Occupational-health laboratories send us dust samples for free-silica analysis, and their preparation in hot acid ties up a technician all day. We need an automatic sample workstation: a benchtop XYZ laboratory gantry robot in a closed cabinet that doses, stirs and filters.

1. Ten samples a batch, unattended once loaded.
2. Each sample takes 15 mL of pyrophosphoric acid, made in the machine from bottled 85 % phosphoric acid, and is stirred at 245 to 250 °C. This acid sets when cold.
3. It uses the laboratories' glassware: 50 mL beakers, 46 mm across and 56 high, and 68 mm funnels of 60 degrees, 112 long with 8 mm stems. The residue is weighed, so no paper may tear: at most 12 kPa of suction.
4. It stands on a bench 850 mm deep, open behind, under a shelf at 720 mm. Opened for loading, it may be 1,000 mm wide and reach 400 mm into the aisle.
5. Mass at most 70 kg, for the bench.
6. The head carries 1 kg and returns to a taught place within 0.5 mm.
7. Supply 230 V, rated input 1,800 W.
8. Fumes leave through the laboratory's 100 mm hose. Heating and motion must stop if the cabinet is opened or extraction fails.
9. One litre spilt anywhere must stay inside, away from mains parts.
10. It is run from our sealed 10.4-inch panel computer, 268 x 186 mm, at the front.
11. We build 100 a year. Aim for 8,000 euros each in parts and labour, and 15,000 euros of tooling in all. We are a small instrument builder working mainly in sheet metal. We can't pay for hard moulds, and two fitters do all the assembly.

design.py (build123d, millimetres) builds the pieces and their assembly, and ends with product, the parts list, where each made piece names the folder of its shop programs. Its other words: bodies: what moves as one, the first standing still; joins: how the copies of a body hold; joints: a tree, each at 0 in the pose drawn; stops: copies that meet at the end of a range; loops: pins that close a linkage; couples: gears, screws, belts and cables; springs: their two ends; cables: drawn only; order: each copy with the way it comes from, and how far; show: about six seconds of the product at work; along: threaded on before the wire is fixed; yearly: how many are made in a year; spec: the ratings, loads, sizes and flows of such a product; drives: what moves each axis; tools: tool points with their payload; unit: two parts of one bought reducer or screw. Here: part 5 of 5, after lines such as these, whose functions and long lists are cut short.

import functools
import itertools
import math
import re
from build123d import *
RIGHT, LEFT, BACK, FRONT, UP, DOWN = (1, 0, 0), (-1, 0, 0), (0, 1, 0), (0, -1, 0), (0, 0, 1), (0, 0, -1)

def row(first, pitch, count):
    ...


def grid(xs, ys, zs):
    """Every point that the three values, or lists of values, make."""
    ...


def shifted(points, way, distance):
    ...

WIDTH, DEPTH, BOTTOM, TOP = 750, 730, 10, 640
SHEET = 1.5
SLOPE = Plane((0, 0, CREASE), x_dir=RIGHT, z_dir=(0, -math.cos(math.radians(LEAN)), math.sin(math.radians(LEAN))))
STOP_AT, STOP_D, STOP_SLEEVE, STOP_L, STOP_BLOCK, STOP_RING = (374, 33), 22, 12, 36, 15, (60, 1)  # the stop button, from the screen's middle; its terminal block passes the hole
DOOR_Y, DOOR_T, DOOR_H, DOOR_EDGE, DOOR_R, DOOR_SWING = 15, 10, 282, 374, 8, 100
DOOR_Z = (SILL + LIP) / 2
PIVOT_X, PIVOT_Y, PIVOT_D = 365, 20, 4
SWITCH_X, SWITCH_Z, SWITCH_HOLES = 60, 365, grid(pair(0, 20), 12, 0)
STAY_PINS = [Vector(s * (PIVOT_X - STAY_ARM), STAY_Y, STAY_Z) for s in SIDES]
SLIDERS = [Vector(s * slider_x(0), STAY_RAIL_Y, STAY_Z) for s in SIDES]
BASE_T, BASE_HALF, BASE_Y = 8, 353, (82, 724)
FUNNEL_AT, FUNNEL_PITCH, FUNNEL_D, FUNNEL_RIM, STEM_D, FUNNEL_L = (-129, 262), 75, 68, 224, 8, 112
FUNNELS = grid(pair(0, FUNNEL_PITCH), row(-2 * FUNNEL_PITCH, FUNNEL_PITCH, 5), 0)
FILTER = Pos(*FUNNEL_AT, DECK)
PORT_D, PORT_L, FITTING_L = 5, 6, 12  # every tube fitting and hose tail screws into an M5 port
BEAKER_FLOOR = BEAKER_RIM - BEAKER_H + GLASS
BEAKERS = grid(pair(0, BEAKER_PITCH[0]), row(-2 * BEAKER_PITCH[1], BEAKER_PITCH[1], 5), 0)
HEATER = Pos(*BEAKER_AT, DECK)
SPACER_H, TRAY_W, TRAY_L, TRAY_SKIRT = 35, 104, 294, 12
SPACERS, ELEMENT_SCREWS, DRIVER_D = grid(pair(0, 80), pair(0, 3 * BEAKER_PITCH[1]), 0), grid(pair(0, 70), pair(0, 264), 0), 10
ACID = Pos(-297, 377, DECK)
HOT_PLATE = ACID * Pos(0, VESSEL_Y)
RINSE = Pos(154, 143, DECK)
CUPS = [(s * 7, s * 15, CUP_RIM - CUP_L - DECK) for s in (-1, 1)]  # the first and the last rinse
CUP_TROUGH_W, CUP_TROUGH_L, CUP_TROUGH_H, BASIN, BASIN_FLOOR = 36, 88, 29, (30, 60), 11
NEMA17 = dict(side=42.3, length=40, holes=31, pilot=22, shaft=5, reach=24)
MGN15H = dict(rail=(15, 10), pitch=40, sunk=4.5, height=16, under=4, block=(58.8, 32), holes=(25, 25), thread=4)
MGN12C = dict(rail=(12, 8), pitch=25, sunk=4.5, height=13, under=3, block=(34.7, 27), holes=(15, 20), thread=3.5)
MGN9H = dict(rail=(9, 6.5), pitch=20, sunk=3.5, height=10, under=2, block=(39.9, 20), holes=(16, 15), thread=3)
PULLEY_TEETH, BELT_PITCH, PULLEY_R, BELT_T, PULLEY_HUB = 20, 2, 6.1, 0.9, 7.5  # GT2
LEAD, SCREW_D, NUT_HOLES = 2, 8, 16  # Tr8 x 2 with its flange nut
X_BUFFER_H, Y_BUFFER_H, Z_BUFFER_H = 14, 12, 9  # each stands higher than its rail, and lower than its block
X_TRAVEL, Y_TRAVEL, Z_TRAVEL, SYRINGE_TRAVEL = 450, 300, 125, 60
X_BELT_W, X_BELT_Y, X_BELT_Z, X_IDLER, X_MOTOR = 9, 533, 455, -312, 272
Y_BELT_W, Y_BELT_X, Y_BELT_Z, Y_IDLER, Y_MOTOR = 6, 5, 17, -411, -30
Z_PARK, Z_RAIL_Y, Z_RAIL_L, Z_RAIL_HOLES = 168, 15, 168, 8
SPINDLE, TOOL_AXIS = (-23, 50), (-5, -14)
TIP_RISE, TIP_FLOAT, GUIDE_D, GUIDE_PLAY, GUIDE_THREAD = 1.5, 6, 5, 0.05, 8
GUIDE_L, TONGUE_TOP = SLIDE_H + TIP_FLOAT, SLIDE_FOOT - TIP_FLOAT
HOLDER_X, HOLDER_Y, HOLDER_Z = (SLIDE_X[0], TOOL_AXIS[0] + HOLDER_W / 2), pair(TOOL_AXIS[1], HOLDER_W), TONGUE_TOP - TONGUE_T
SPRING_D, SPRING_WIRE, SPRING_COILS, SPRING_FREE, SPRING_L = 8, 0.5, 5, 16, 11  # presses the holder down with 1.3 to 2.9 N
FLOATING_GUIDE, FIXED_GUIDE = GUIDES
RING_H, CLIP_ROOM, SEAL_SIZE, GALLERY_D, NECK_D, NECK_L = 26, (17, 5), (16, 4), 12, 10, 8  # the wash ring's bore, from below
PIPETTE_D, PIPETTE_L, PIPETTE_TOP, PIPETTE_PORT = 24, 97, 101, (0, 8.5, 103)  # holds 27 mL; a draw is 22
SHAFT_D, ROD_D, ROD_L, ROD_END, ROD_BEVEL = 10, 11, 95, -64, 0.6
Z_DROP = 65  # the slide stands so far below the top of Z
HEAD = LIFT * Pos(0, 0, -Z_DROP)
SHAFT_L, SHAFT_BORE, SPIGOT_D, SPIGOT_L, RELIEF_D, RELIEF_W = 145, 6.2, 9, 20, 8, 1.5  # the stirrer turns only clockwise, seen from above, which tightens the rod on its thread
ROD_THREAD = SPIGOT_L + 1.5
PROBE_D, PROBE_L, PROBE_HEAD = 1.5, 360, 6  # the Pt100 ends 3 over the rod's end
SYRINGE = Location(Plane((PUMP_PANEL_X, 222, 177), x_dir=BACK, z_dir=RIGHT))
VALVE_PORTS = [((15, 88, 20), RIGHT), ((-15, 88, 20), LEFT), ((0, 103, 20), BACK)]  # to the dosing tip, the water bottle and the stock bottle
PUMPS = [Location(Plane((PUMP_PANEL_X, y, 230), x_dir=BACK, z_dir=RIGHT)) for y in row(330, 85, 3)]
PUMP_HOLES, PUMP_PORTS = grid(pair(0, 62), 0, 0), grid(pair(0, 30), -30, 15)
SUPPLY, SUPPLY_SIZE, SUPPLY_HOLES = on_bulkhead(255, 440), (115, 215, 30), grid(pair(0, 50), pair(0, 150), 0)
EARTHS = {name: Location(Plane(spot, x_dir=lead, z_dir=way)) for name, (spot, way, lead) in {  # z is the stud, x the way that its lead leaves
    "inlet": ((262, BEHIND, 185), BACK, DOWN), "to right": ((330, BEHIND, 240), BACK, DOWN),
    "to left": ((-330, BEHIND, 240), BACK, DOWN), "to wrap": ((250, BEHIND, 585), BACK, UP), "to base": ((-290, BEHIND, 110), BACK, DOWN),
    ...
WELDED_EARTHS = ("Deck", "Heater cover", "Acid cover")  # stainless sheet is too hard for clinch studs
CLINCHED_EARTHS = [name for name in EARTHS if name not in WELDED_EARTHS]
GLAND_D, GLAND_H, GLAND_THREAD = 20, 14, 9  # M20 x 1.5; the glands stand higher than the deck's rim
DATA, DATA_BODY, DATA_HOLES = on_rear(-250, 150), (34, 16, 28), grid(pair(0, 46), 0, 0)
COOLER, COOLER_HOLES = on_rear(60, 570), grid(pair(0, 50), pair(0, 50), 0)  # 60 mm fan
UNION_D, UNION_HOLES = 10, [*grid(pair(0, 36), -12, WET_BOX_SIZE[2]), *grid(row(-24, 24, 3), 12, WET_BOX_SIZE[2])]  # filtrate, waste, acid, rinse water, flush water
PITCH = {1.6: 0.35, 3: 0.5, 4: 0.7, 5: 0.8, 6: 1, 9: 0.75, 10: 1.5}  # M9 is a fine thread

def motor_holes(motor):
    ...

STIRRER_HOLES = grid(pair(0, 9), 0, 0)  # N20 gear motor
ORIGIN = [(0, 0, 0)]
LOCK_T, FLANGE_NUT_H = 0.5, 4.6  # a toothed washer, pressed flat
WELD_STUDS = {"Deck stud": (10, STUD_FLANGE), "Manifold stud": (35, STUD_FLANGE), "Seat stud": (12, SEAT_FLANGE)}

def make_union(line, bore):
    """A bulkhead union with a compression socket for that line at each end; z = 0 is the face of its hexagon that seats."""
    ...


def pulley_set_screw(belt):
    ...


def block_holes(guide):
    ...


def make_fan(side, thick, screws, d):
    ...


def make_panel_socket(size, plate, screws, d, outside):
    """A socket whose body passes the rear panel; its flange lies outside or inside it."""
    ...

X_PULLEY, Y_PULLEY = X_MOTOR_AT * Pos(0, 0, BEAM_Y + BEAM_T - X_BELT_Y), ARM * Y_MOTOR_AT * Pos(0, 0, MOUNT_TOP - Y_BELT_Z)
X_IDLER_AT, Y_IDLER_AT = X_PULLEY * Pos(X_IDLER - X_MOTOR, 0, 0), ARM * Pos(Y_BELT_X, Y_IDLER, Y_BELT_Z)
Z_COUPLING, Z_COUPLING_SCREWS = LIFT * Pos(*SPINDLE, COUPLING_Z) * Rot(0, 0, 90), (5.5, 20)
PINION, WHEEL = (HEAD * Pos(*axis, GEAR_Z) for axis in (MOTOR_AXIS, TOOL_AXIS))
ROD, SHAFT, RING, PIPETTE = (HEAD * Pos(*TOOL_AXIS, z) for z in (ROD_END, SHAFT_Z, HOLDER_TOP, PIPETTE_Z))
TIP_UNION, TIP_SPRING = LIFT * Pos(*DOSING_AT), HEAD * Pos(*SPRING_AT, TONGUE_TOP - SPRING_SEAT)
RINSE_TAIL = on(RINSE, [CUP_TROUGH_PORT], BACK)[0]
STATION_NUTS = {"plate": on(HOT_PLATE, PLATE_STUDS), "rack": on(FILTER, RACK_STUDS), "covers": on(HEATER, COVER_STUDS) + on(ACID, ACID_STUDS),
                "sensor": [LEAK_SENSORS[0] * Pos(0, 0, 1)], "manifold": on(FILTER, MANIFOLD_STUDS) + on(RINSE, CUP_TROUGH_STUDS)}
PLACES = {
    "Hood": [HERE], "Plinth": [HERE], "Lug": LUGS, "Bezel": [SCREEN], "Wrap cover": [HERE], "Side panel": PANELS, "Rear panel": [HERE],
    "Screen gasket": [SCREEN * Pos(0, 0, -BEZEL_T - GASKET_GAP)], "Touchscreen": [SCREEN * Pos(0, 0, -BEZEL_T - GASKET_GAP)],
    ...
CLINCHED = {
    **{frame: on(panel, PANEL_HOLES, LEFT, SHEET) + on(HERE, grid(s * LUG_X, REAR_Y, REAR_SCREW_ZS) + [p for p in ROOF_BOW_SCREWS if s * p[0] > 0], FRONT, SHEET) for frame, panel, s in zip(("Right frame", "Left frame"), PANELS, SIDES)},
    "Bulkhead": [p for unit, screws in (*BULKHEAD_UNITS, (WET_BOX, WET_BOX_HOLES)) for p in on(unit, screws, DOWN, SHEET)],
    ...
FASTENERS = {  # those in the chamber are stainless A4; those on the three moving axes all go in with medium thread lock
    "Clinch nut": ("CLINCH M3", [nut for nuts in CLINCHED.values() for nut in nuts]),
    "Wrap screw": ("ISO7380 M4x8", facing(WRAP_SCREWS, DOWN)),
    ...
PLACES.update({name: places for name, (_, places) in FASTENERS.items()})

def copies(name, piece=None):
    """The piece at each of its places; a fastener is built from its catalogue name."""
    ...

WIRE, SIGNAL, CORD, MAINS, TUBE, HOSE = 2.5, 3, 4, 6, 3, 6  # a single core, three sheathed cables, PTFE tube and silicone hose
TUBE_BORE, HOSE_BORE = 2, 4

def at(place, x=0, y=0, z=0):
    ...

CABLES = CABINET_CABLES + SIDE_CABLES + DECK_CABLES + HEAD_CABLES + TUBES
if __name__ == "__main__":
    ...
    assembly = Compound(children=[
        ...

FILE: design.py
        *copies("Data socket", make_panel_socket(DATA_BODY, (54, 16), DATA_HOLES, 3, False)),  # Data socket
        *copies("Cooling fan", make_fan(60, 25, COOLER_HOLES, 3)),  # Cooling fan
        *copies("Union", make_union(TUBE, TUBE_BORE)),  # Union
        *copies("Acid union", make_union(HOSE, HOSE_BORE)),  # Acid union
        *copies("Waste union", make_union(HOSE, HOSE_BORE)),  # Waste union
        *copies("Clinch nut"),  # Clinch nut
        *copies("Wrap screw"),  # Wrap screw
        *copies("Side panel screw"),  # Side panel screw
        *copies("Rear panel screw"),  # Rear panel screw
        *copies("Lug insert"),  # Lug insert
        *copies("Lug screw"),  # Lug screw
        *copies("Bezel insert"),  # Bezel insert
        *copies("Screen screw"),  # Screen screw
        *copies("Handle screw"),  # Handle screw
        *copies("Door magnet"),  # Door magnet
        *copies("Pivot pin"),  # Pivot pin
        *copies("Pivot set screw, thread lock"),  # Pivot set screw, thread lock
        *copies("Stay rail screw"),  # Stay rail screw
        *copies("Stay screw, thread lock"),  # Stay screw, thread lock
        *copies("Stay slider, thread lock"),  # Stay slider, thread lock
        *copies("Door washer"),  # Door washer
        *copies("Hinge stud"),  # Hinge stud
        *copies("Hinge nut"),  # Hinge nut
        *copies("Switch screw"),  # Switch screw
        *copies("Frame screw"),  # Frame screw
        *copies("Roof bow screw"),  # Roof bow screw
        *copies("Bulkhead screw"),  # Bulkhead screw
        *copies("Bay wall screw"),  # Bay wall screw
        *copies("Pump panel screw"),  # Pump panel screw
        *copies("Pump panel tie, thread lock"),  # Pump panel tie, thread lock
        *copies("Baffle screw"),  # Baffle screw
        *copies("Strip screw"),  # Strip screw
        *copies("Pillar screw"),  # Pillar screw
        *copies("Post screw"),  # Post screw
        *copies("Post tie"),  # Post tie
        *copies("Beam dowel"),  # Beam dowel
        *copies("Deck screw"),  # Deck screw
        *copies("Tray screw"),  # Tray screw
        *copies("Element screw"),  # Element screw
        *copies("Tray sensor screw"),  # Tray sensor screw
        *copies("Earth spring washer"),  # Earth spring washer
        *copies("Leak sensor screw"),  # Leak sensor screw
        *copies("Beam screw"),  # Beam screw
        *copies("Shelf screw"),  # Shelf screw
        *copies("X rail screw"),  # X rail screw
        *copies("X motor screw"),  # X motor screw
        *copies("X idler screw"),  # X idler screw
        *copies("Y idler screw"),  # Y idler screw
        *copies("Idler nut"),  # Idler nut
        *copies("Pulley set screw, thread lock"),  # Pulley set screw, thread lock
        *copies("X block screw"),  # X block screw
        *copies("Arm screw"),  # Arm screw
        *copies("Anchor screw"),  # Anchor screw
        *copies("Clamp screw"),  # Clamp screw
        *copies("Gusset screw, thread lock"),  # Gusset screw, thread lock
        *copies("Y rail screw"),  # Y rail screw
        *copies("Y motor screw"),  # Y motor screw
        *copies("Mount screw"),  # Mount screw
        *copies("Y block screw"),  # Y block screw
        *copies("Lift screw"),  # Lift screw
        *copies("Z rail screw"),  # Z rail screw
        *copies("Z motor screw"),  # Z motor screw
        *copies("Bracket screw"),  # Bracket screw
        *copies("Foot screw"),  # Foot screw
        *copies("Head bracket screw"),  # Head bracket screw
        *copies("Ring screw"),  # Ring screw
        *copies("Z coupling set screw, thread lock"),  # Z coupling set screw, thread lock
        *copies("Z block screw"),  # Z block screw
        *copies("Nut screw"),  # Nut screw
        *copies("Tool set screw"),  # Tool set screw
        *copies("Shroud screw"),  # Shroud screw
        *copies("Stirrer motor screw"),  # Stirrer motor screw
        *copies("Pinion set screw"),  # Pinion set screw
        *copies("Shaft clip"),  # Shaft clip
        *copies("Stirrer set screw, thread lock"),  # Stirrer set screw, thread lock
        *copies("Sensor screw"),  # Sensor screw
        *copies("Flag pin"),  # Flag pin
        *copies("Z flag pin"),  # Z flag pin
        *copies("Chain screw"),  # Chain screw
        *copies("Pump screw"),  # Pump screw
        *copies("Vacuum pump screw"),  # Vacuum pump screw
        *copies("Selector screw"),  # Selector screw
        *copies("Bay tray screw"),  # Bay tray screw
        *copies("Wet box screw"),  # Wet box screw
        *copies("Fan nut"),  # Fan nut
        *copies("Fan spring washer"),  # Fan spring washer
        *copies("Fan screw"),  # Fan screw
        *copies("Supply screw"),  # Supply screw
        *copies("Relay screw"),  # Relay screw
        *copies("Standoff"),  # Standoff
        *copies("Board screw"),  # Board screw
        *copies("Earth stud"),  # Earth stud
        *copies("Earth nut"),  # Earth nut
        *copies("Earth screw"),  # Earth screw
        *copies("Inlet screw"),  # Inlet screw
        *copies("Socket screw"),  # Socket screw
        *copies("Union nut"),  # Union nut
    ])


# ---- The product
def every(*names):
    return [f"{name}-{k + 1}" for name in names for k in range(len(PLACES[name]))]


def some(name, *numbers):
    return [f"{name}-{k}" for k in numbers]


def made(name, material, finish):
    return {name: {"folder": name.lower().replace(" ", "_"), "material": material, "finish": finish}}


def bought(names, what, material, finish, grams, **more):
    """One piece, or the fixed and the moving part of one unit, with the grams of each."""
    names, grams = ([v] if isinstance(v, (str, int, float)) else v for v in (names, grams))
    return {name: {"bought": what, "material": material, "finish": finish, "grams": g, **({k: v for k, v in more.items()} if name == names[0] else {})} for name, g in zip(names, grams)}


def threads(points, way, d, depth, male=False, pitch=None):
    return [{"male": male, "d": d, "pitch": pitch or PITCH[d], "from": list(p), "to": list(q)} for p, q in zip(points, shifted(points, way, -depth))]


def put(names, way, travel):
    return {"put": [names] if isinstance(names, str) else names, "from": [round(v, 4) for v in way], "travel": travel}


def fit(name, *numbers, sense=1):
    """Steps that put in a fastener's copies, or those with these numbers, each along its own axis."""
    length = (*map(float, re.findall(r"[\d.]+", FASTENERS[name][0].split()[1])), 0)[1] if name in FASTENERS else 8
    ways = {}
    for k in numbers or range(1, len(PLACES[name]) + 1):
        ways.setdefault(tuple(round(sense * v, 4) + 0.0 for v in PLACES[name][k - 1].z_axis.direction), []).append(f"{name}-{k}")
    return [put(names, way, max(length, 8) + 3) for way, names in ways.items()]


def clinch_nuts(sheet):
    owners = [name for name, nuts in CLINCHED.items() for _ in nuts]
    return [k for k, owner in enumerate(owners, 1) if owner == sheet]


def earth_studs(sheet, names=CLINCHED_EARTHS):
    return [k for k, name in enumerate(names, 1) if name == sheet or sheet == "Bulkhead" and name not in PLACES]


def earthed(sheet):
    """A ring terminal, a toothed washer and a nut on each of a sheet's earth studs."""
    studs = earth_studs(sheet, EARTHS)
    return [step for name in ("Earth lug", "Earth lock washer", "Earth nut") if studs for step in fit(name, *studs)]


def dressed(sheet):
    """A sheet with its clinch nuts and its earth points."""
    nuts, clinched, welded = clinch_nuts(sheet), earth_studs(sheet), earth_studs(sheet, WELDED_EARTHS)
    return [first(f"{sheet}-1"), *(fit("Clinch nut", *nuts) if nuts else []), *(fit("Earth stud", *clinched, sense=-1) if clinched else []), *(fit("Seat stud", *welded) if welded else []), *earthed(sheet)]


def station_nuts(station):
    owners = [name for name, nuts in STATION_NUTS.items() for _ in nuts]
    return fit("Station nut", *(k for k, owner in enumerate(owners, 1) if owner == station))


def fit_rail(name, under, blocks, shove):
    """A rail's screws: first the free ones, then, with the blocks pushed along, those that lay under them."""
    free = [k for k in range(1, len(PLACES[name]) + 1) if k not in under]
    return [*fit(name, *free), *(step | {"aside": {block: shove for block in every(blocks)}} for step in fit(name, *under))]


def along(names, *moves):
    return {"put": [names] if isinstance(names, str) else names, "path": [list(move) for move in moves]}


def group(name, steps, way, travel):
    return [{"group": name, "steps": steps}, put("@" + name, way, travel)]


def first(name):
    return {"put": [name] if isinstance(name, str) else name}


def joint(name, kind, on_body, at, axis, limits=None, moves=None, **more):
    return {"name": name, "type": kind, "on": on_body, "moves": moves or name, "at": list(at), "axis": list(axis), **({"range": limits} if limits else {}), **more}


WHITE, GREY, DARK, ALUMINIUM, STAINLESS, BLACK = "#f0f0f0 paint", "#3a3a3c paint", "#2c2d2f paint", "aluminium", "stainless steel", "black plastic"
AL_SHEET, AL_BAR, STEEL, SS = "aluminium 5052-H32", "aluminium 6061-T6", "steel DC01", "stainless steel 304"
PIECES = {}
for name, material, finish in [
    ("Hood", "ABS", WHITE), ("Plinth", "ABS", WHITE), ("Bezel", "ABS", WHITE), ("Lug", "ABS", "white plastic"), ("Screen gasket", "foam", "black foam"),
    ("Wrap cover", AL_SHEET, WHITE), ("Side panel", AL_SHEET, WHITE), ("Rear panel", AL_SHEET, WHITE),
    ("Door", "acrylic", "#262626 clear"), ("Handle strip", AL_BAR, "#d6d6d6 paint"), ("Hinge block", AL_BAR, "black anodised aluminium"), ("Door frame", STEEL, GREY),
    ("Stay rail", AL_BAR, "black anodised aluminium"), ("Stay", SS, DARK), ("Stay eye", "acrylic", "#262626 clear"),
    ("Base plate", AL_BAR, ALUMINIUM), ("Right frame", STEEL, GREY), ("Left frame", STEEL, GREY), ("Bulkhead", AL_SHEET, DARK), ("Roof bow", AL_SHEET, DARK),
    ("Baffle", AL_SHEET, DARK), ("Baffle strip", AL_SHEET, DARK), ("Bay wall", AL_SHEET, DARK), ("Pump panel", AL_SHEET, DARK), ("Exhaust duct", "PETG", "grey plastic"),
    ("Bay tray", "PP", "white plastic"), ("Sump", "PP", "white plastic"), ("Wet box", "PETG", "grey plastic"),
    ("Pillar", AL_BAR, ALUMINIUM), ("Deck", SS, DARK), ("Deck corner", SS, DARK), ("Funnel rack", SS, DARK), ("Manifold", "PP", "dark grey plastic"),
    ("Heater tray", SS, STAINLESS), ("Heater cover", SS, "blackened steel"), ("Acid cover", SS, "blackened steel"), ("Rinse cup", "PTFE", "grey plastic"),
    *((name, AL_BAR, ALUMINIUM) for name in ("Left post", "Right post", "Beam", "X carriage", "Belt anchor", "Belt clamp", "Arm", "Y carriage", "Lift plate", "Motor bracket", "Screw foot", "Slide", "Tool holder")),
    ("Loop shelf", AL_SHEET, ALUMINIUM), ("Gusset", AL_SHEET, ALUMINIUM), ("Head bracket", AL_SHEET, ALUMINIUM), ("Wash ring", "acetal (POM)", "white plastic"),
    ("Tip", "PTFE", "white plastic"), ("Dosing tip", "PTFE", "white plastic"), ("Stirrer shaft", "stainless steel 316", STAINLESS), ("Tip spring", SS, STAINLESS), ("Stirrer rod", "PTFE", "white plastic"), ("Stirrer pinion", "acetal (POM)", "white plastic"),
    ("Shroud", AL_SHEET, DARK), ("Shroud closer", AL_SHEET, DARK),
    ("Motion board", "FR4", "green"), ("Process board", "FR4", "green"),
    ("Stirrer wheel", AL_BAR, ALUMINIUM), ("Y motor mount", AL_BAR, ALUMINIUM), ("Cup trough", "PP", "dark grey plastic"),
]:
    PIECES |= made(name, material, finish)
for entry in [
    bought("Touchscreen", "10.4-inch fanless touch panel computer in a sealed case, IP65 front and back, 24 V 12 W", "glass", "#3b3b3e plastic", 1100),
    bought("Stop ring", "yellow emergency stop ring 60 mm for a 22 mm button", "PC", "#ffd100 plastic", 3),
    bought("Stop button", "latching emergency stop button M22 x 1 with 40 mm red head, turn to release, positively opening contact 24 V 3 A, IP65", "PA6-GF30", "red plastic", 30, threads=threads(ORIGIN, UP, STOP_D, STOP_SLEEVE, True, 1)),
    bought("Stop nut", "ring nut M22 x 1 for the emergency stop button", "PA6-GF30", BLACK, 1.5, threads=threads(ORIGIN, DOWN, STOP_D, 4, pitch=1)),
    bought("Door switch", "plunger door interlock switch 24 V 3 A", "PBT-GF30", BLACK, 8, threads=threads(SWITCH_HOLES, UP, 3, 6)),
    bought("Magnet cap", "nylon end cap for 8 mm rod, 9.5 long", "PA6", BLACK, 0.4),
    bought("Stay bush", "stainless spacer 6 x 12 for M4", SS, STAINLESS, 1.4),
    bought("Foot", "rubber machine foot 30 mm with M6 stud", "rubber NBR", "black rubber", 14, threads=threads(ORIGIN, UP, 6, BASE_T, True)),
    bought("Stem sleeve", "conical silicone filter adapter for an 8 mm stem", "silicone", "white rubber", 1),
    *(bought(name, "PPS compression fitting M5 for 3 mm tube, 35 bar", "PPS-GF40", BLACK, 1, threads=threads(ORIGIN, UP, PORT_D, PORT_L, True)) for name in ("Manifold fitting", "Wash fitting", "Pump fitting")),
    bought("Hose tail", "PP hose tail M5 for hose of 4 mm bore", "PP", "white plastic", 1, threads=threads(ORIGIN, UP, PORT_D, PORT_L, True)),
    bought("Air vent", "porous PE breather M5", "HDPE", "white plastic", 1, threads=threads(ORIGIN, UP, PORT_D, PORT_L, True)),
    bought("Tip union", "PPS reducing compression union, 4 mm to 3 mm tube, 35 bar", "PPS-GF40", BLACK, 2),
    bought("Transfer pipette", "PTFE sample reservoir 27 mL with M10 neck and M5 port, and compression ends for 5 mm and 3 mm tube", "PTFE", "white plastic", 22,
           threads=threads(ORIGIN, UP, NECK_D, NECK_L, True) + threads([(0, 0, PIPETTE_TOP)], UP, PORT_D, PORT_L)),
    bought("Probe gland", "PPS compression fitting M5 for a 1.5 mm probe", "PPS-GF40", BLACK, 1, threads=threads(ORIGIN, UP, PORT_D, PORT_L, True)),
    bought("Shaft bush", "dry-running polymer flange bush 10 x 12 x 6, flange 16", "PPS-GF40", BLACK, 0.5),
    bought("Shaft seal", "springless FKM rotary lip seal 10 x 16 x 4", "rubber FKM", "black rubber", 0.7),
    bought("Guide bush", "dry-running PTFE-filled polymer sleeve bush 5 x 7 x 5", "PPS-GF40", BLACK, 0.15),
    bought("Shoulder screw", "stainless shoulder screw ISO 7379, 5 x 30, M4", SS, STAINLESS, 7, threads=threads([(0, 0, -GUIDE_L)], UP, 4, GUIDE_THREAD, True)),
    bought("Blanking plug", "ribbed PE blanking plug 13", "LDPE", BLACK, 0.3),
    bought("Funnel", "borosilicate filter funnel 68 mm, 60 degrees", "glass", "#77797a plastic", 24),
    bought("Filter cone", "perforated PTFE filter support cone 24 mm, 60 degrees", "PTFE", "white plastic", 0.8),
    bought("Beaker", "borosilicate beaker 50 mL, low form, 46 x 56", "glass", "#77797a plastic", 30),
    bought("Acid vessel", "borosilicate crystallising dish 95 x 55, 300 mL, with spout", "glass", "clear", 80),
    bought("Ceramic spacer", "steatite standoff 12 x 35, M4", "ceramic", "white plastic", 9, threads=threads(ORIGIN, DOWN, 4, SPACER_H)),
    bought(["Insulating dish", "Radiant element"], "radiant ribbon heater, ten coils of 38 in a microporous silica dish 298 x 108, 230 V 600 W", "ceramic", "white plastic", [450, 60], threads=threads(ELEMENT_SCREWS, DOWN, 4, 10)),
    bought("Hob", "fused quartz tray 310 x 120 x 18", "glass", "clear", 405),
    bought("Thermal cut-out", "stem thermal cut-out 500 C with manual reset, 250 V 10 A", "ceramic", "white plastic", 12),
    bought("Bank sensor", "Pt100 surface temperature sensor, 600 C, in a ceramic stem with mounting lug", "ceramic", "white plastic", 5),
    bought("Tray earth lug", "high-temperature ring terminal M3, nickel-plated steel", "steel", "nickel", 1),
    bought("Earth lug", "ring terminal M4", "copper", "tin", 1),
    bought("Earth lock washer", "serrated lock washer DIN 6798 A M4, stainless", "stainless spring steel 301", STAINLESS, 0.1),
    bought("Hot plate", "sealed hot plate 90 mm with enamelled top and insulated stainless case, IP65, 230 V 300 W, with plug, Pt100 thermostat and thermal cut-out", SS, STAINLESS, 520),
    *(bought(name, f"stainless capacitor-discharge weld stud M4 x {length}, flange {flange[0]}", SS, STAINLESS, round(0.1 * length, 1), threads=threads([(0, 0, length)], UP, 4, length - flange[1], True))
      for name, (length, flange) in WELD_STUDS.items()),
    bought("Station nut", "serrated flange nut DIN 6923 M4, stainless A4", "stainless steel 316", STAINLESS, 1.2, threads=threads(ORIGIN, DOWN, 4, FLANGE_NUT_H)),
    bought("Bonded seal", "bonded sealing washer M5, stainless with FKM lip", "stainless steel 316", STAINLESS, 0.4),
    bought("Tray nut", "self-clinching nut M3 for stainless sheet to HRB 90, precipitation-hardened stainless, type SP", "hardened stainless steel", STAINLESS, 0.3, threads=threads([(0, 0, 1.5)], UP, 3, 2.4)),
    bought("Leak sensor", "optical leak sensor 24 V", "PP", "white plastic", 6),
    bought("Panel grommet", "rubber grommet 22", "silicone", "black rubber", 2),
    bought("Deck gland", "stainless cable gland M20 x 1.5, IP68, with multi-hole FKM insert", SS, STAINLESS, 36, threads=threads(ORIGIN, UP, GLAND_D, GLAND_THREAD, True, 1.5)),
    bought("Gland nut", "stainless gland lock nut M20 x 1.5", SS, STAINLESS, 7, threads=threads(ORIGIN, DOWN, GLAND_D, 5, pitch=1.5)),
    bought("Wall grommet", "rubber grommet 40", "rubber EPDM", "black rubber", 4),
    bought(["X block", "X rail"], "stainless profile rail MGN15, 514 long, with block MGN15H", SS, STAINLESS, [92, 520], threads=threads(block_holes(MGN15H), UP, 3, MGN15H["thread"])),
    bought(["Y block", "Y rail"], "stainless profile rail MGN12, 375 long, with blocks MGN12C", SS, STAINLESS, [34, 240], threads=threads(block_holes(MGN12C), UP, 3, MGN12C["thread"])),
    bought(["Z block", "Z rail"], "stainless profile rail MGN9, 168 long, with block MGN9H", SS, STAINLESS, [26, 64], threads=threads(block_holes(MGN9H), UP, 3, MGN9H["thread"])),
    bought(["X motor", "X motor shaft"], "NEMA 23 stepper motor 57 x 56, 1.2 N m, 2 A", "steel", "blackened steel", [686, 14]),
    bought(["Stepper", "Stepper shaft"], "NEMA 17 stepper motor 42 x 40, 0.45 N m, 1.5 A, sealed and epoxy-coated", "steel", "black paint", [272, 8], threads=threads(motor_holes(NEMA17), UP, 3, 4.5)),
    bought("X pulley", "GT2 pulley, 20 teeth, for 9 mm belt, bore 6.35", "aluminium", ALUMINIUM, 6, threads=threads([(8, 0, pulley_set_screw(X_BELT_W))], RIGHT, 3, 5)),
    bought("Y pulley", "GT2 pulley, 20 teeth, for 6 mm belt, bore 5", "aluminium", ALUMINIUM, 6, threads=threads([(8, 0, pulley_set_screw(Y_BELT_W))], RIGHT, 3, 5.5)),
    bought(["X idler race", "X idler"], "GT2 idler pulley on sealed ball bearings, for 9 mm belt, bore 5", "aluminium", ALUMINIUM, [3, 4]),
    bought(["Y idler race", "Y idler"], "GT2 idler pulley on sealed ball bearings, for 6 mm belt, bore 5", "aluminium", ALUMINIUM, [2, 3]),
    bought("X belt", "GT2 toothed belt 1208 x 9", "rubber CR", "black rubber", 15),
    bought("Y belt", "GT2 toothed belt 802 x 6", "rubber CR", "black rubber", 7),
    bought(["Lead nut", "Lead screw"], "stainless lead screw Tr8 x 2 with PPS flange nut", SS, STAINLESS, [3, 66]),
    bought("Z coupling", "rigid shaft coupling 5 x 8", "aluminium", ALUMINIUM, 15, threads=threads(grid(9.5, 0, Z_COUPLING_SCREWS[0]), RIGHT, 3, 5.5) + threads(grid(9.5, 0, Z_COUPLING_SCREWS[1]), RIGHT, 3, 7)),
    {name: {"bought": "BEARING 625"} for name in ("Bearing outer ring", "Bearing inner ring")},
    bought("Temperature probe", f"Pt100 temperature probe {PROBE_D:g} x {PROBE_L:g}, sealed in a PTFE sheath, 260 C", "PTFE", "white plastic", 3),
    bought(["Stirrer motor", "Stirrer motor shaft"], "N20 gear motor 12 V 1 W, 500 rpm, 0.03 N m, with closed gearbox, stainless shaft and suppression capacitor", "steel", STAINLESS, [9, 1], threads=threads(STIRRER_HOLES, UP, 1.6, 2.5)),
    *(bought(f"{axis} buffer", f"rubber buffer 8 x {height} on a steel core, with M3 stud", "rubber NBR", "black rubber", 2, threads=threads(ORIGIN, UP, 3, 6, True)) for axis, height in zip("XYZ", (X_BUFFER_H, Y_BUFFER_H, Z_BUFFER_H))),
    bought("X energy chain end", "energy chain 10 x 40, R38, 18 links of 20, with two end brackets", "PA6-GF30", BLACK, 40),
    bought("Y energy chain end", "energy chain 10 x 30, R38, 16 links of 20, with two end brackets", "PA6-GF30", BLACK, 30),
    bought("Home sensor", "slotted optical home switch 24 V", "PBT-GF30", BLACK, 3),
    bought(["Syringe pump", "Syringe plunger"], "syringe pump 5 mL with three-port PTFE distribution valve, stepper lead screw actuator and home switch, 24 V 20 W", "aluminium", ALUMINIUM, [1400, 40],
           threads=[thread for port, way in VALVE_PORTS for thread in threads([port], way, PORT_D, PORT_L + 1)]),
    bought(["Peristaltic pump", "Pump rotor"], "peristaltic pump with stepper motor and driver, 24 V 10 W, 0.3 N m", "PC", "grey plastic", [380, 30], threads=threads(PUMP_PORTS, FRONT, PORT_D, PORT_L + 1)),
    bought("Vacuum pump", "diaphragm vacuum pump for liquid and gas, brushless, 24 V 12 W", "PP", BLACK, 310),
    bought("Selector valve", "ten-port rotary selector valve, PTFE, 2 mm bore, with drive and RS-485, 24 V 8 W", "aluminium", ALUMINIUM, 560),
    bought("Vacuum limiter", "PP vacuum relief valve, opens at 10 kPa, with two tails for hose of 4 mm bore", "PP", "white plastic", 20),
    bought("Airflow switch", "differential air pressure switch, makes at 20 Pa, 24 V 1 A", "PC", "grey plastic", 60),
    bought("Exhaust fan", "exhaust fan 120 x 38, IP68, 24 V 12 W", "PBT-GF30", BLACK, 260),
    bought("Cooling fan", "fan 60 x 25, 24 V 2 W", "PBT-GF30", BLACK, 60, threads=threads(shifted(COOLER_HOLES, UP, 25), UP, 3, 8)),
    bought("Power supply", "enclosed power supply 230 V to 24 V 200 W", "aluminium", ALUMINIUM, 660, threads=threads(SUPPLY_HOLES, DOWN, 4, 6)),
    bought("Contactor", "three-pole mini contactor 250 V 16 A, coil 24 V", "PA6-GF30 V0", "grey plastic", 220),
    bought("Solid-state relay", "solid-state relay 230 V 25 A, input 24 V, with finger guard", "PBT-GF30 V0", BLACK, 110),
    bought("Mains inlet", "IEC C14 mains inlet with switch, 10 A fuse and filter", "PA6-GF30 V0", BLACK, 85),
    bought("Data socket", "panel socket with USB and Ethernet", "PBT-GF30", BLACK, 25, threads=threads(shifted(DATA_HOLES, DOWN, SHEET), UP, 3, 6)),
    *(bought(name, f"PP bulkhead compression union M10 x 1 for {line}", "PP", "white plastic", 3, threads=threads(ORIGIN, UP, UNION_D, 10, True, 1)) for name, line in (("Union", "3 mm tube"), ("Acid union", "6 x 4 hose"), ("Waste union", "6 x 4 hose"))),
    {name: {"bought": standard} for name, (standard, _) in FASTENERS.items()},
]:
    PIECES |= entry
PIECES["Lead nut"] |= {"material": "PPS-GF40", "finish": BLACK}  # a sliding grade of PPS
PIECES["Stirrer shaft"] |= {"threads": threads([(0, 0, -RELIEF_W)], UP, SPIGOT_D, SPIGOT_L - RELIEF_W, True)}
PIECES["Stirrer rod"] |= {"threads": threads([(0, 0, ROD_L)], UP, SPIGOT_D, ROD_THREAD)}

BODIES = {
    "frame": ["Base plate-1"],
    "x": every("X block", "X carriage", "Belt anchor", "Arm", "Y motor mount", "Mount screw", "Gusset", "Y rail", "Y idler race", "Y belt", "X block screw", "Arm screw", "Anchor screw", "Gusset screw, thread lock", "Y rail screw", "Y motor screw", "Y idler screw", "Y buffer")
    + ["Belt clamp-1", "Stepper-1", "Home sensor-2", "X energy chain end-2", "Y energy chain end-1", "Idler nut-2", *some("Clamp screw", 1, 2), *some("Sensor screw", 3, 4), *some("Chain screw", 3, 4, 5, 6)],
    "y": every("Y block", "Y carriage", "Lift plate", "Motor bracket", "Screw foot", "Head bracket", "Blanking plug", "Dosing tip", "Tip union", "Z rail", "Z buffer", "Flag pin", "Bearing outer ring", "Y block screw", "Lift screw", "Z rail screw", "Z motor screw", "Bracket screw", "Foot screw", "Head bracket screw", "Tool set screw",
               "Shroud", "Shroud closer", "Shroud screw")
    + ["Belt clamp-2", "Stepper-2", "Home sensor-3", "Y energy chain end-2", *some("Clamp screw", 3, 4), *some("Sensor screw", 5, 6), *some("Chain screw", 7, 8)],
    "z": every("Z block", "Lead nut", "Slide", "Guide bush", "Tip spring", "Z block screw", "Nut screw", "Z flag pin"),
    "tip": every("Tool holder", "Shoulder screw", "Shaft bush", "Stirrer motor", "Stirrer motor screw", "Wash ring", "Shaft seal", "Wash fitting", "Ring screw", "Tip", "Transfer pipette", "Probe gland", "Temperature probe"),
    "x rotor": ["X motor shaft-1", "X pulley-1", "Pulley set screw, thread lock-1"],
    "y rotor": ["Stepper shaft-1", "Y pulley-1", "Pulley set screw, thread lock-2"],
    "z rotor": ["Stepper shaft-2", *every("Z coupling", "Z coupling set screw, thread lock", "Lead screw", "Bearing inner ring")],
    "x idler": ["X idler-1"], "y idler": ["Y idler-1"],
    "stirrer": every("Stirrer shaft", "Stirrer rod", "Stirrer wheel", "Stirrer set screw, thread lock", "Shaft clip"),
    "stirrer rotor": every("Stirrer motor shaft", "Stirrer pinion", "Pinion set screw"),
    "syringe": ["Syringe plunger-1"],
    "rinse pump": ["Pump rotor-1"], "transfer pump": ["Pump rotor-2"], "drain pump": ["Pump rotor-3"],
    "right door": ["Door-1", "Handle strip-1", *some("Handle screw", 1, 2), *some("Door magnet", 1, 2), *some("Magnet cap", 1, 2), "Stay eye-1"],
    "left door": ["Door-2", "Handle strip-2", *some("Handle screw", 3, 4), *some("Door magnet", 3, 4), *some("Magnet cap", 3, 4), "Stay eye-2"],
    **{f"{side} stay": [f"{name}-{k}" for name in ("Stay", "Stay bush", "Stay screw, thread lock", "Stay slider, thread lock")] for k, side in enumerate(("right", "left"), 1)},
}
PUMP_NAMES = ("rinse pump", "transfer pump", "drain pump")
BELT_LEAD = PULLEY_TEETH * BELT_PITCH
DECK_SEAT_STUDS = [*earth_studs("Deck", WELDED_EARTHS), *row(len(WELDED_EARTHS) + 1, 1, len(SPACERS))]

ORDER = [
    first("Base plate-1"), *fit("Foot"), put(every("Pillar"), UP, 20), *fit("Pillar screw"), put(every("Left post", "Right post"), UP, 20), *fit("Post screw"), *fit("Beam dowel"),
    *group("bulkhead", [*dressed("Bulkhead"), *fit("Fan nut"), *fit("Standoff", sense=-1), *fit("Wall grommet", 1, 2, 3, 4)], BACK, 130), *fit("Bulkhead screw"), *fit("Post tie"),
    put(every("Earth lug")[len(EARTHS):], UP, 20), put(every("Earth lock washer")[len(EARTHS):], UP, 20), *fit("Earth screw"),
    put("Power supply-1", BACK, 20), *fit("Supply screw"), put(every("Contactor", "Solid-state relay", "Airflow switch"), BACK, 20), *fit("Relay screw"),
    put(every("Motion board", "Process board"), BACK, 20), *fit("Board screw"), put("Exhaust fan-1", BACK, 20), put("Exhaust duct-1", BACK, 20), *fit("Fan spring washer"), *fit("Fan screw"),

    *group("baffle", dressed("Baffle"), UP, 620), *fit("Baffle screw"), put("Baffle strip-1", FRONT, 20), *fit("Strip screw"),
    *group("left frame", dressed("Left frame"), LEFT, 140), *fit("Frame screw", 1, 2, 3, 4),
    {"group": "deck", "steps": [
        first("Deck-1"), put(every("Deck corner"), UP, 20), *fit("Deck stud"), *fit("Manifold stud"), *fit("Seat stud", *DECK_SEAT_STUDS), *earthed("Deck"), *fit("Deck gland"), *fit("Gland nut"), put(every("Ceramic spacer"), UP, 20),
    ]},
    along("@deck", (0, 0, 30), (15, 0, 0), (0, 0, 560)), *fit("Bonded seal"), *fit("Deck screw"),
    *group("trough", [first("Cup trough-1"), *fit("Hose tail", 1)], UP, 40), put("Hot plate-1", UP, 20), *station_nuts("plate"), put("Leak sensor-1", UP, 20), *station_nuts("sensor"),
    *group("manifold", [first("Manifold-1"), *fit("Manifold fitting"), *fit("Stem sleeve")], UP, 40), *station_nuts("manifold"), put("Funnel rack-1", UP, 60), *station_nuts("rack"),
    *group("heater", [first("Heater tray-1"), *fit("Tray nut"), put(every("Thermal cut-out", "Bank sensor", "Tray earth lug"), DOWN, 55), *fit("Earth spring washer"), *fit("Tray sensor screw"),
                      put(every("Insulating dish", "Radiant element"), UP, 70), *fit("Element screw")], UP, 30),
    put(every("Tray screw"), UP, 50), put("Hob-1", UP, 20), *group("heater cover", dressed("Heater cover"), UP, 100), *group("acid cover", dressed("Acid cover"), UP, 100), *station_nuts("covers"), put("Acid vessel-1", UP, 30),
    *group("bay wall", dressed("Bay wall"), UP, 380), *fit("Bay wall screw"),
    {"group": "pump panel", "steps": dressed("Pump panel")}, along("@pump panel", (0, -3, 0), (110, 0, 0)), *fit("Pump panel screw"), *fit("Pump panel tie, thread lock"),
    *group("sump", [first("Sump-1"), put("Leak sensor-3", UP, 20), *fit("Leak sensor screw", 2)], UP, 380), put("Vacuum pump-1", UP, 20), *fit("Vacuum pump screw"),
    *fit("Wall grommet", 5), *fit("Panel grommet", 2), put(every("Selector valve", "Vacuum limiter"), RIGHT, 170), *fit("Selector screw"),
    put("Bay tray-1", RIGHT, 70), *fit("Bay tray screw"), put("Leak sensor-2", UP, 20), *fit("Leak sensor screw", 1), *fit("Panel grommet", 1, 3),
    put(["Syringe pump-1", "Syringe plunger-1"], RIGHT, 110), *(put([f"Peristaltic pump-{k}", f"Pump rotor-{k}"], RIGHT, 70) for k in (1, 2, 3)), *fit("Pump screw"),
    *fit("Pump fitting"), *fit("Hose tail", 2, 3, 4), *fit("Air vent"),
    *group("beam", [
        first("Beam-1"), *group("x drive", [first(["X motor-1", "X motor shaft-1"]), put("X pulley-1", FRONT, 25), *fit("Pulley set screw, thread lock", 1)], BACK, 35), *fit("X motor screw"),
        put("Home sensor-1", FRONT, 20), *fit("Sensor screw", 1, 2), *(put([f"X rail-{k}", f"X block-{k}"], FRONT, 20) for k in (1, 2)), *fit_rail("X rail screw", (1, 8), "X block", [110, 0, 0]), *fit("X buffer"),
        put(["X idler race-1", "X idler-1"], FRONT, 20), *fit("X idler screw"), *fit("Idler nut", 1), {"put": ["X belt-1"], "in_place": "wound"},  # endless, laid over the slack idler and then tensioned
        *group("x carriage", [first("X carriage-1"), put("Home sensor-2", FRONT, 20), *fit("Sensor screw", 3, 4)], FRONT, 30), *fit("X block screw"),
        put("Belt anchor-1", FRONT, 30), *fit("Anchor screw"), put("Belt clamp-1", FRONT, 30), *fit("Clamp screw", 1, 2),
        *group("arm", [
            first("Arm-1"), put(every("Y rail", "Y block"), UP, 20), *fit_rail("Y rail screw", (7, 8), "Y block", [0, -100, 0]), *fit("Y buffer"),
            *group("y carriage", [first("Y carriage-1"), *fit("Flag pin")], UP, 30), *fit("Y block screw"),
            *group("y drive", [first("Y motor mount-1"), put(["Stepper-1", "Stepper shaft-1"], UP, 30), *fit("Y motor screw"), put("Y pulley-1", DOWN, 25), *fit("Pulley set screw, thread lock", 2)], UP, 30), *fit("Mount screw"),
            put(["Y idler race-1", "Y idler-1"], UP, 20), *fit("Idler nut", 2), *fit("Y idler screw"), {"put": ["Y belt-1"], "in_place": "wound"},  # like the X belt
            along("Belt clamp-2", (3, 0, 0), (0, -15, 0), (0, 0, 70)), *fit("Clamp screw", 3, 4),
        ], FRONT, 40), *fit("Arm screw"),
        put("Gusset-1", RIGHT, 80), *fit("Gusset screw, thread lock"),
    ], UP, 360), along(some("Beam screw", 1, 2), (0, -26, 0), (0, 0, 300)), *fit("Beam screw", 3, 4, 5, 6, 7),
    put("Loop shelf-1", UP, 20), *fit("Shelf screw"), put([*every("X energy chain end"), "Y energy chain end-1"], UP, 20), *fit("Chain screw", 1, 2, 3, 4, 5, 6),
    {"group": "lift", "steps": [
        first("Lift plate-1"), put(["Z rail-1", "Z block-1"], LEFT, 20), *fit("Z rail screw"), *fit("Z buffer"),
        *group("foot", [first("Screw foot-1"), put(["Bearing outer ring-1", "Bearing inner ring-1"], UP, 15),
                        *group("dosing", [first("Dosing tip-1"), put("Tip union-1", UP, 20)], UP, 20), *fit("Tool set screw")], DOWN, 30), *fit("Foot screw"),
        *group("slide", [
            first("Tool holder-1"), *fit("Shaft bush"), put(["Stirrer motor-1", "Stirrer motor shaft-1"], UP, 40), *fit("Stirrer motor screw"), put("Stirrer pinion-1", DOWN, 15), *fit("Pinion set screw"),
            put("Tip spring-1", UP, 25), *group("flag", [first("Slide-1"), *fit("Guide bush"), *fit("Z flag pin")], UP, 20), put(every("Shoulder screw"), UP, 70),
        ], LEFT, 65), *fit("Z block screw"),
        put(["Lead screw-1", "Lead nut-1"], UP, 205), *fit("Nut screw"), put("Blanking plug-1", DOWN, 10), put("Z coupling-1", UP, 20), *fit("Z coupling set screw, thread lock", 1),
        *group("z drive", [first("Motor bracket-1"), put(["Stepper-2", "Stepper shaft-2"], UP, 30), *fit("Z motor screw"), put("Home sensor-3", DOWN, 20), *fit("Sensor screw", 5, 6)], UP, 30), *fit("Bracket screw"), *fit("Z coupling set screw, thread lock", 2),
        put("Stirrer wheel-1", RIGHT, 30), *group("stirrer", [first("Stirrer shaft-1"), put("Stirrer rod-1", DOWN, 25)], DOWN, 130), put("Shaft clip-1", FRONT, 25), *fit("Stirrer set screw, thread lock"),
        *group("wash ring", [first("Wash ring-1"), put("Shaft seal-1", DOWN, 15), *fit("Wash fitting")], UP, 140), *fit("Ring screw"),
        *group("tip", [first("Tip-1"), put("Transfer pipette-1", UP, 20)], UP, 260), *fit("Probe gland"), put("Temperature probe-1", UP, 365),
        put("Shroud closer-1", RIGHT, 20), *fit("Shroud screw", 1, 2),
        put("Head bracket-1", RIGHT, 20), *fit("Head bracket screw"), put("Y energy chain end-2", UP, 20), *fit("Chain screw", 7, 8),
    ]},
    along("@lift", (-5, 0, 0), (0, 0, 350)), *fit("Lift screw"), put("Shroud-1", UP, 330), *fit("Shroud screw", 3, 4, 5, 6),
    *group("right frame", dressed("Right frame"), RIGHT, 140), *fit("Frame screw", 5, 6, 7, 8), put("Roof bow-1", UP, 100), *fit("Roof bow screw"),
    *group("wet box", [first("Wet box-1"), put(every("Union", "Acid union", "Waste union"), FRONT, 140), put(every("Union nut"), BACK, 25)], BACK, 130), *fit("Wet box screw"),
    put(every("Funnel"), UP, 110), put(every("Filter cone"), UP, 70), put(every("Beaker", "Rinse cup"), UP, 90),
    *group("doors", [
        first("Door frame-1"), *fit("Hinge stud", sense=-1), put(every("Door switch"), BACK, 30), *fit("Switch screw"), put(some("Hinge block", 2, 4), BACK, 45),
        *group("sill", [first("Stay rail-1"), put("Hinge block-1", RIGHT, 20), put("Hinge block-3", LEFT, 20), *fit("Stay rail screw")], BACK, 45), put(every("Door washer"), FRONT, 20),
        *(step for k in (1, 2) for step in group(f"stay {k}", [first(f"Stay-{k}"), *fit("Stay slider, thread lock", k)], UP, 15)),
        *(step for k in (1, 2) for step in group(f"door {k}", [first(f"Door-{k}"), put(f"Handle strip-{k}", FRONT, 20), *fit("Handle screw", 2 * k - 1, 2 * k), *fit("Door magnet", 2 * k - 1, 2 * k), *fit("Magnet cap", 2 * k - 1, 2 * k), put(f"Stay eye-{k}", BACK, 20)], FRONT, 30)),
        *fit("Pivot pin", sense=-1), *fit("Pivot set screw, thread lock"), put(every("Stay bush"), UP, 20), *fit("Stay screw, thread lock"),
    ], FRONT, 40), *fit("Hinge nut"),
    *group("plinth", [first("Plinth-1"), put(some("Lug", 1, 2), BACK, 30), *fit("Lug insert", 1, 2)], FRONT, 90),
    *group("hood", [
        first("Hood-1"), put(some("Lug", 3, 4, 5, 6), BACK, 30), *fit("Lug insert", 3, 4, 5, 6), put("Bezel-1", -SLOPE.z_dir, 80), *fit("Bezel insert"),
        put("Screen gasket-1", -SLOPE.z_dir, 80), put("Touchscreen-1", -SLOPE.z_dir, 80), *fit("Screen screw"),
        put("Stop ring-1", SLOPE.z_dir, 20), put("Stop button-1", SLOPE.z_dir, 50), put("Stop nut-1", -SLOPE.z_dir, 50),
    ], FRONT, 110),
    along(some("Lug screw", 1, 3), (0, 90, 0), (0, 0, 15), (40, 0, 0)), along(some("Lug screw", 2, 4), (0, 90, 0), (0, 0, 15), (-40, 0, 0)), along(some("Lug screw", 5, 6), (0, 20, 0), (0, 0, 100)),
    *group("wrap", dressed("Wrap cover"), BACK, 720), *fit("Wrap screw"),
    *group("rear", [*dressed("Rear panel"), put("Mains inlet-1", BACK, 55), *fit("Inlet screw"), put(every("Data socket", "Cooling fan"), FRONT, 20), *fit("Socket screw")], BACK, 60),
    *fit("Rear panel screw"), put("Side panel-1", RIGHT, 20), put("Side panel-2", LEFT, 20), *fit("Side panel screw"),
]


def over(place, point, height):
    """The axes' values that bring the probe's end over a point of a station, to this height above the bench."""
    spot = (place * Pos(point)).position - ROD.position
    return {"x": round(spot.X, 3), "y": round(spot.Y, 3), "z": height - ROD.position.Z}


def visit(place, point, height, work, seconds, rise=0):
    """The probe goes down at a station, works, and comes up; where it lands on a floor, its holder rises so far against the spring."""
    goal = over(place, point, height)
    land, lift = ([{"move": {"z": goal["z"] - tip, "tip": tip}, "seconds": 0.1}] if rise else [] for tip in (rise, 0))
    return [{"move": {"x": goal["x"], "y": goal["y"]}, "seconds": seconds}, {"move": {"z": goal["z"]}, "seconds": 0.4}, *land, {"move": work, "seconds": 0.5}, *lift, {"move": {"z": Z_DROP}, "seconds": 0.3}]


LOWEST = ROD.position.Z + Z_DROP - Z_TRAVEL  # the probe's end then stands 3 over a cup's floor


def joins(pairs, how):
    return [[a, b, how] for a, b in pairs]


def to_one(names, other):
    return [(name, other) for name in names]


product = {
    "name": "Automatic sample workstation: benchtop XYZ laboratory gantry robot",
    "yearly": 100,
    "pieces": PIECES,
    "bodies": BODIES,
    "joins": [
        *joins(to_one(some("Lug", 1, 2), "Plinth-1") + to_one(some("Lug", 3, 4, 5, 6), "Hood-1") + [("Bezel-1", "Hood-1")], "glue"),  # solvent cement, ABS to ABS
        *joins(zip(every("Stay eye"), every("Door")), "glue"),  # acrylic cement
        *joins([link for k in (1, 2) for name in ("Door magnet", "Magnet cap") for link in to_one(some(name, 2 * k - 1, 2 * k), f"Handle strip-{k}")], "glue"),  # epoxy
        ["Screen gasket-1", "Bezel-1", "glue"],  # self-adhesive
        *joins([*zip(every("Lug insert"), every("Lug")), *to_one(every("Bezel insert"), "Bezel-1")], "press"),  # knurled, and set in hot
        *joins(to_one(every("Hinge stud"), "Door frame-1") + to_one(every("Fan nut", "Standoff"), "Bulkhead-1"), "press"),  # these and the next are self-clinching
        *joins([link for sheet in (*CLINCHED, "Wrap cover") for link in to_one(some("Clinch nut", *clinch_nuts(sheet)) + some("Earth stud", *earth_studs(sheet)), f"{sheet}-1")], "press"),
        *joins([*zip(every("Beam dowel"), every("Left post", "Right post")), ("Flag pin-1", "Y carriage-1"), ("Z flag pin-1", "Slide-1"), ("Bearing outer ring-1", "Screw foot-1"), ("Bearing inner ring-1", "Lead screw-1")], "press"),
        *joins(to_one(every("Tray nut"), "Heater tray-1"), "press"),
        *joins(to_one(every("Deck corner"), "Deck-1"), "weld"),  # TIG, leak-tested before coating
        *joins([*to_one(every("Deck stud", "Manifold stud") + some("Seat stud", *DECK_SEAT_STUDS), "Deck-1"), ("Seat stud-2", "Heater cover-1"), ("Seat stud-3", "Acid cover-1")], "weld"),  # stud welds
        *joins(to_one(every("Stem sleeve"), "Manifold-1"), "press"),
        ["Radiant element-1", "Insulating dish-1", "press"],  # the heater comes with its ribbon pressed edgewise into the insulation
        *joins([*to_one(every("Shaft bush"), "Tool holder-1"), *to_one(every("Guide bush"), "Slide-1"), ("Shaft seal-1", "Wash ring-1"), ("Blanking plug-1", "Screw foot-1")], "press"),
        *joins(zip(every("Transfer pipette", "Tip union", "Probe gland"), every("Tip", "Dosing tip", "Temperature probe")), "crimp"),  # their ferrules
        *joins(to_one(some("Wall grommet", 1, 2, 3, 4), "Bulkhead-1") + [("Wall grommet-5", "Bay wall-1"), ("Panel grommet-1", "Pump panel-1"), ("Panel grommet-2", "Bay wall-1"), ("Panel grommet-3", "Pump panel-1")], "snap"),
        ["Shaft clip-1", "Stirrer shaft-1", "snap"],
        *joins(to_one(every("Rinse cup"), "Cup trough-1"), "rests"),
        *joins(to_one(every("Funnel"), "Funnel rack-1") + to_one(every("Beaker"), "Hob-1") + [*zip(every("Filter cone"), every("Funnel")), ("Hob-1", "Insulating dish-1"), ("Acid vessel-1", "Hot plate-1")], "rests"),  # a funnel's stem also sticks in its sleeve
    ],
    "joints": [
        joint("x", "slide", "frame", PLACES["X block"][0].position, RIGHT, [0, X_TRAVEL], after={"z": Z_DROP}),
        joint("y", "slide", "x", PLACES["Y block"][0].position, BACK, [-Y_TRAVEL, 0], after={"z": Z_DROP}),
        joint("z", "slide", "y", PLACES["Z block"][0].position, UP, [Z_DROP - Z_TRAVEL, Z_DROP], after={axis: over(RINSE, CUPS[0], LOWEST)[axis] for axis in "xy"}),  # only the cups take its whole depth
        joint("x rotor", "hinge", "frame", X_PULLEY.position, FRONT),
        joint("x idler", "hinge", "frame", X_IDLER_AT.position, FRONT),
        joint("y rotor", "hinge", "x", Y_PULLEY.position, UP),
        joint("y idler", "hinge", "x", Y_IDLER_AT.position, UP),
        joint("z rotor", "hinge", "y", Z_COUPLING.position, UP),
        joint("tip", "slide", "z", at(HEAD, *FIXED_GUIDE[:2], Z_PARK), UP, [0, TIP_FLOAT]),
        joint("stirrer", "hinge", "tip", WHEEL.position, UP),
        joint("stirrer rotor", "hinge", "tip", PINION.position, UP),
        joint("syringe", "slide", "frame", (SYRINGE * Pos(0, -28, 0)).position, UP, [-SYRINGE_TRAVEL, 0]),
        *(joint(name, "hinge", "frame", pump.position, RIGHT) for name, pump in zip(PUMP_NAMES, PUMPS)),
        joint("right door", "hinge", "frame", (PIVOT_X, PIVOT_Y, DOOR_Z), UP, [0, DOOR_SWING], holds_by=["Door magnet-1", "Door frame-1"]),
        joint("left door", "hinge", "frame", (-PIVOT_X, PIVOT_Y, DOOR_Z), DOWN, [0, DOOR_SWING], holds_by=["Door magnet-4", "Door frame-1"]),
        *(joint(f"{side} stay", "hinge", f"{side} door", pin, UP) for side, pin in zip(("right", "left"), STAY_PINS)),
    ],
    "loops": [{"between": ["frame", f"{side} stay"], "at": list(slider), "axis": list(UP), "type": "slot", "along": list(RIGHT)} for side, slider in zip(("right", "left"), SLIDERS)],
    "springs": [{"copy": "Tip spring-1", "from": ["tip", list(at(TIP_SPRING))], "to": ["z", list(at(TIP_SPRING, z=SPRING_L))]}],
    "stops": [
        {"joint": "tip", "at": 0, "between": ["Shoulder screw-1", "Slide-1"]}, {"joint": "tip", "at": TIP_FLOAT, "between": ["Tool holder-1", "Slide-1"]},
        *({"joint": door, "at": 0, "between": [cap, "Door frame-1"]} for door, caps in (("right door", (2, 1)), ("left door", (3, 4))) for cap in some("Magnet cap", *caps)),
        *({"joint": door, "at": DOOR_SWING, "between": [slider, "Stay rail-1"]} for door, slider in zip(("right door", "left door"), every("Stay slider, thread lock"))),
    ],
    "couples": [
        {"follows": "x rotor", "drive": "x", "ratio": 360 / BELT_LEAD, "between": ["X pulley-1", "Belt clamp-1"], "belt": "X belt-1"},
        {"follows": "x idler", "drive": "x rotor", "between": ["X idler-1", "X pulley-1"], "belt": "X belt-1"},
        {"follows": "y rotor", "drive": "y", "ratio": -360 / BELT_LEAD, "between": ["Y pulley-1", "Belt clamp-2"], "belt": "Y belt-1"},
        {"follows": "y idler", "drive": "y rotor", "between": ["Y idler-1", "Y pulley-1"], "belt": "Y belt-1"},
        {"follows": "z rotor", "drive": "z", "ratio": -360 / LEAD, "between": ["Lead screw-1", "Lead nut-1"], "unit": True},
        {"follows": "stirrer rotor", "drive": "stirrer", "ratio": -1, "between": ["Stirrer pinion-1", "Stirrer wheel-1"]},
    ],
    "drives": [
        {"joint": "x", "by": ["X motor-1", "X motor shaft-1"], "rated": 50, "peak": 120, "speed": 250},
        {"joint": "y", "by": ["Stepper-1", "Stepper shaft-1"], "rated": 30, "peak": 50, "speed": 250},
        {"joint": "z", "by": ["Stepper-2", "Stepper shaft-2"], "rated": 50, "peak": 150, "speed": 25},
        {"joint": "stirrer", "by": ["Stirrer motor-1", "Stirrer motor shaft-1"], "rated": 0.01, "peak": 0.03, "speed": 3000},
        {"joint": "syringe", "by": ["Syringe pump-1", "Syringe plunger-1"], "rated": 100, "peak": 150, "speed": 20},
        *({"joint": name, "by": [f"Peristaltic pump-{k + 1}", f"Pump rotor-{k + 1}"], "rated": 0.1, "peak": 0.3, "speed": 1200} for k, name in enumerate(PUMP_NAMES)),
    ],
    "tools": [{"on": "Tool holder-1", "at": list(at(HEAD, *TOOL_AXIS, HOLDER_Z)), "payload_kg": 1}],
    # Supply rails, and what hangs on them
    # 230 V 10 A: the inlet, with its switch, fuse and filter, feeds the 24 V supply and, through contactor poles 2 and 3, the two
    #   solid-state relays: radiant element 600 W, all of it under the beakers, behind the cut-out that feels the hob; hot plate 300 W.
    #   Earth: from the inlet to a stud of its own on the bulkhead, and on to heater tray, hot plate, their two covers, rear panel, both frames, wrap cover, base and deck:
    #   one ring terminal and one lock washer on each stud.
    # 24 V 8.3 A, always on: Process board (exhaust fan 0.5 A, cooling fan 0.1 A, contactor coil 0.2 A, relay inputs, three Pt100,
    #   three leak sensors on one open-collector input, touchscreen 0.5 A with RS-485) and the Motion board's logic, with the three home switches.
    # 24 V 6 A, through contactor pole 1: Motion board (X, Y and Z set to 1.5 A a phase, a DRV8825 each, 4 x 0.5 mm2) and the Process
    #   board's motor rail (stirrer at half duty 0.1 A, vacuum pump 0.5 A, syringe, three peristaltic pumps and selector valve 2.4 A on one RS-485 lead).
    # Stop: the airflow switch, the stop button and both door switches lie in series with the contactor's coil and the relays' inputs, so the button, an open door or a failed
    #   exhaust cuts motors, pumps and heaters; the fans run on. The controller reads that loop and the motor rail: if the contactor sticks, it disables the drivers.
    "cables": CABLES,
    "order": ORDER,
    "show": [
        {"move": {"right door": 95, "left door": 95, "syringe": -SYRINGE_TRAVEL, "z": Z_DROP}, "seconds": 1},
        *visit(HOT_PLATE, (ROD.position.X - ACID.position.X, 0, 0), BEAKER_FLOOR, {"syringe": 0, "transfer pump": -720}, 0.4, rise=TIP_RISE),
        *visit(HEATER, BEAKERS[5], BEAKER_FLOOR + 2, {"stirrer": -1080, "transfer pump": -360, "rinse pump": 360}, 1.0),
        *visit(FILTER, FUNNELS[4], FUNNEL_RIM - 20, {"transfer pump": 0}, 0.8),
        *visit(RINSE, CUPS[0], LOWEST, {"rinse pump": 1080, "drain pump": 720, "stirrer": -1800}, 0.8),
        {"move": {"x": 0, "y": 0}, "seconds": 0.8},
        {"move": {"right door": 0, "left door": 0, "z": 0}, "seconds": 0.8},
    ],
    "spec": {
        "size": [WIDTH, DEPTH + 30, TOP], "volts": 230, "watts": 1800,  # the rated input; heaters and supply take 1100 W
        "grams": 55000,
        "hot": {"Radiant element-1": 700, "Insulating dish-1": 130, "Hot plate-1": 330},  # the dish on its outside, the hot plate on its top
        "flows": [{"of": "water", "bar": 0, "in": list(at(RINSE, z=CUP_TROUGH_H - 5)), "out": list(at(RINSE_TAIL, z=FITTING_L - 1)), "bore": 3}],
    },
}
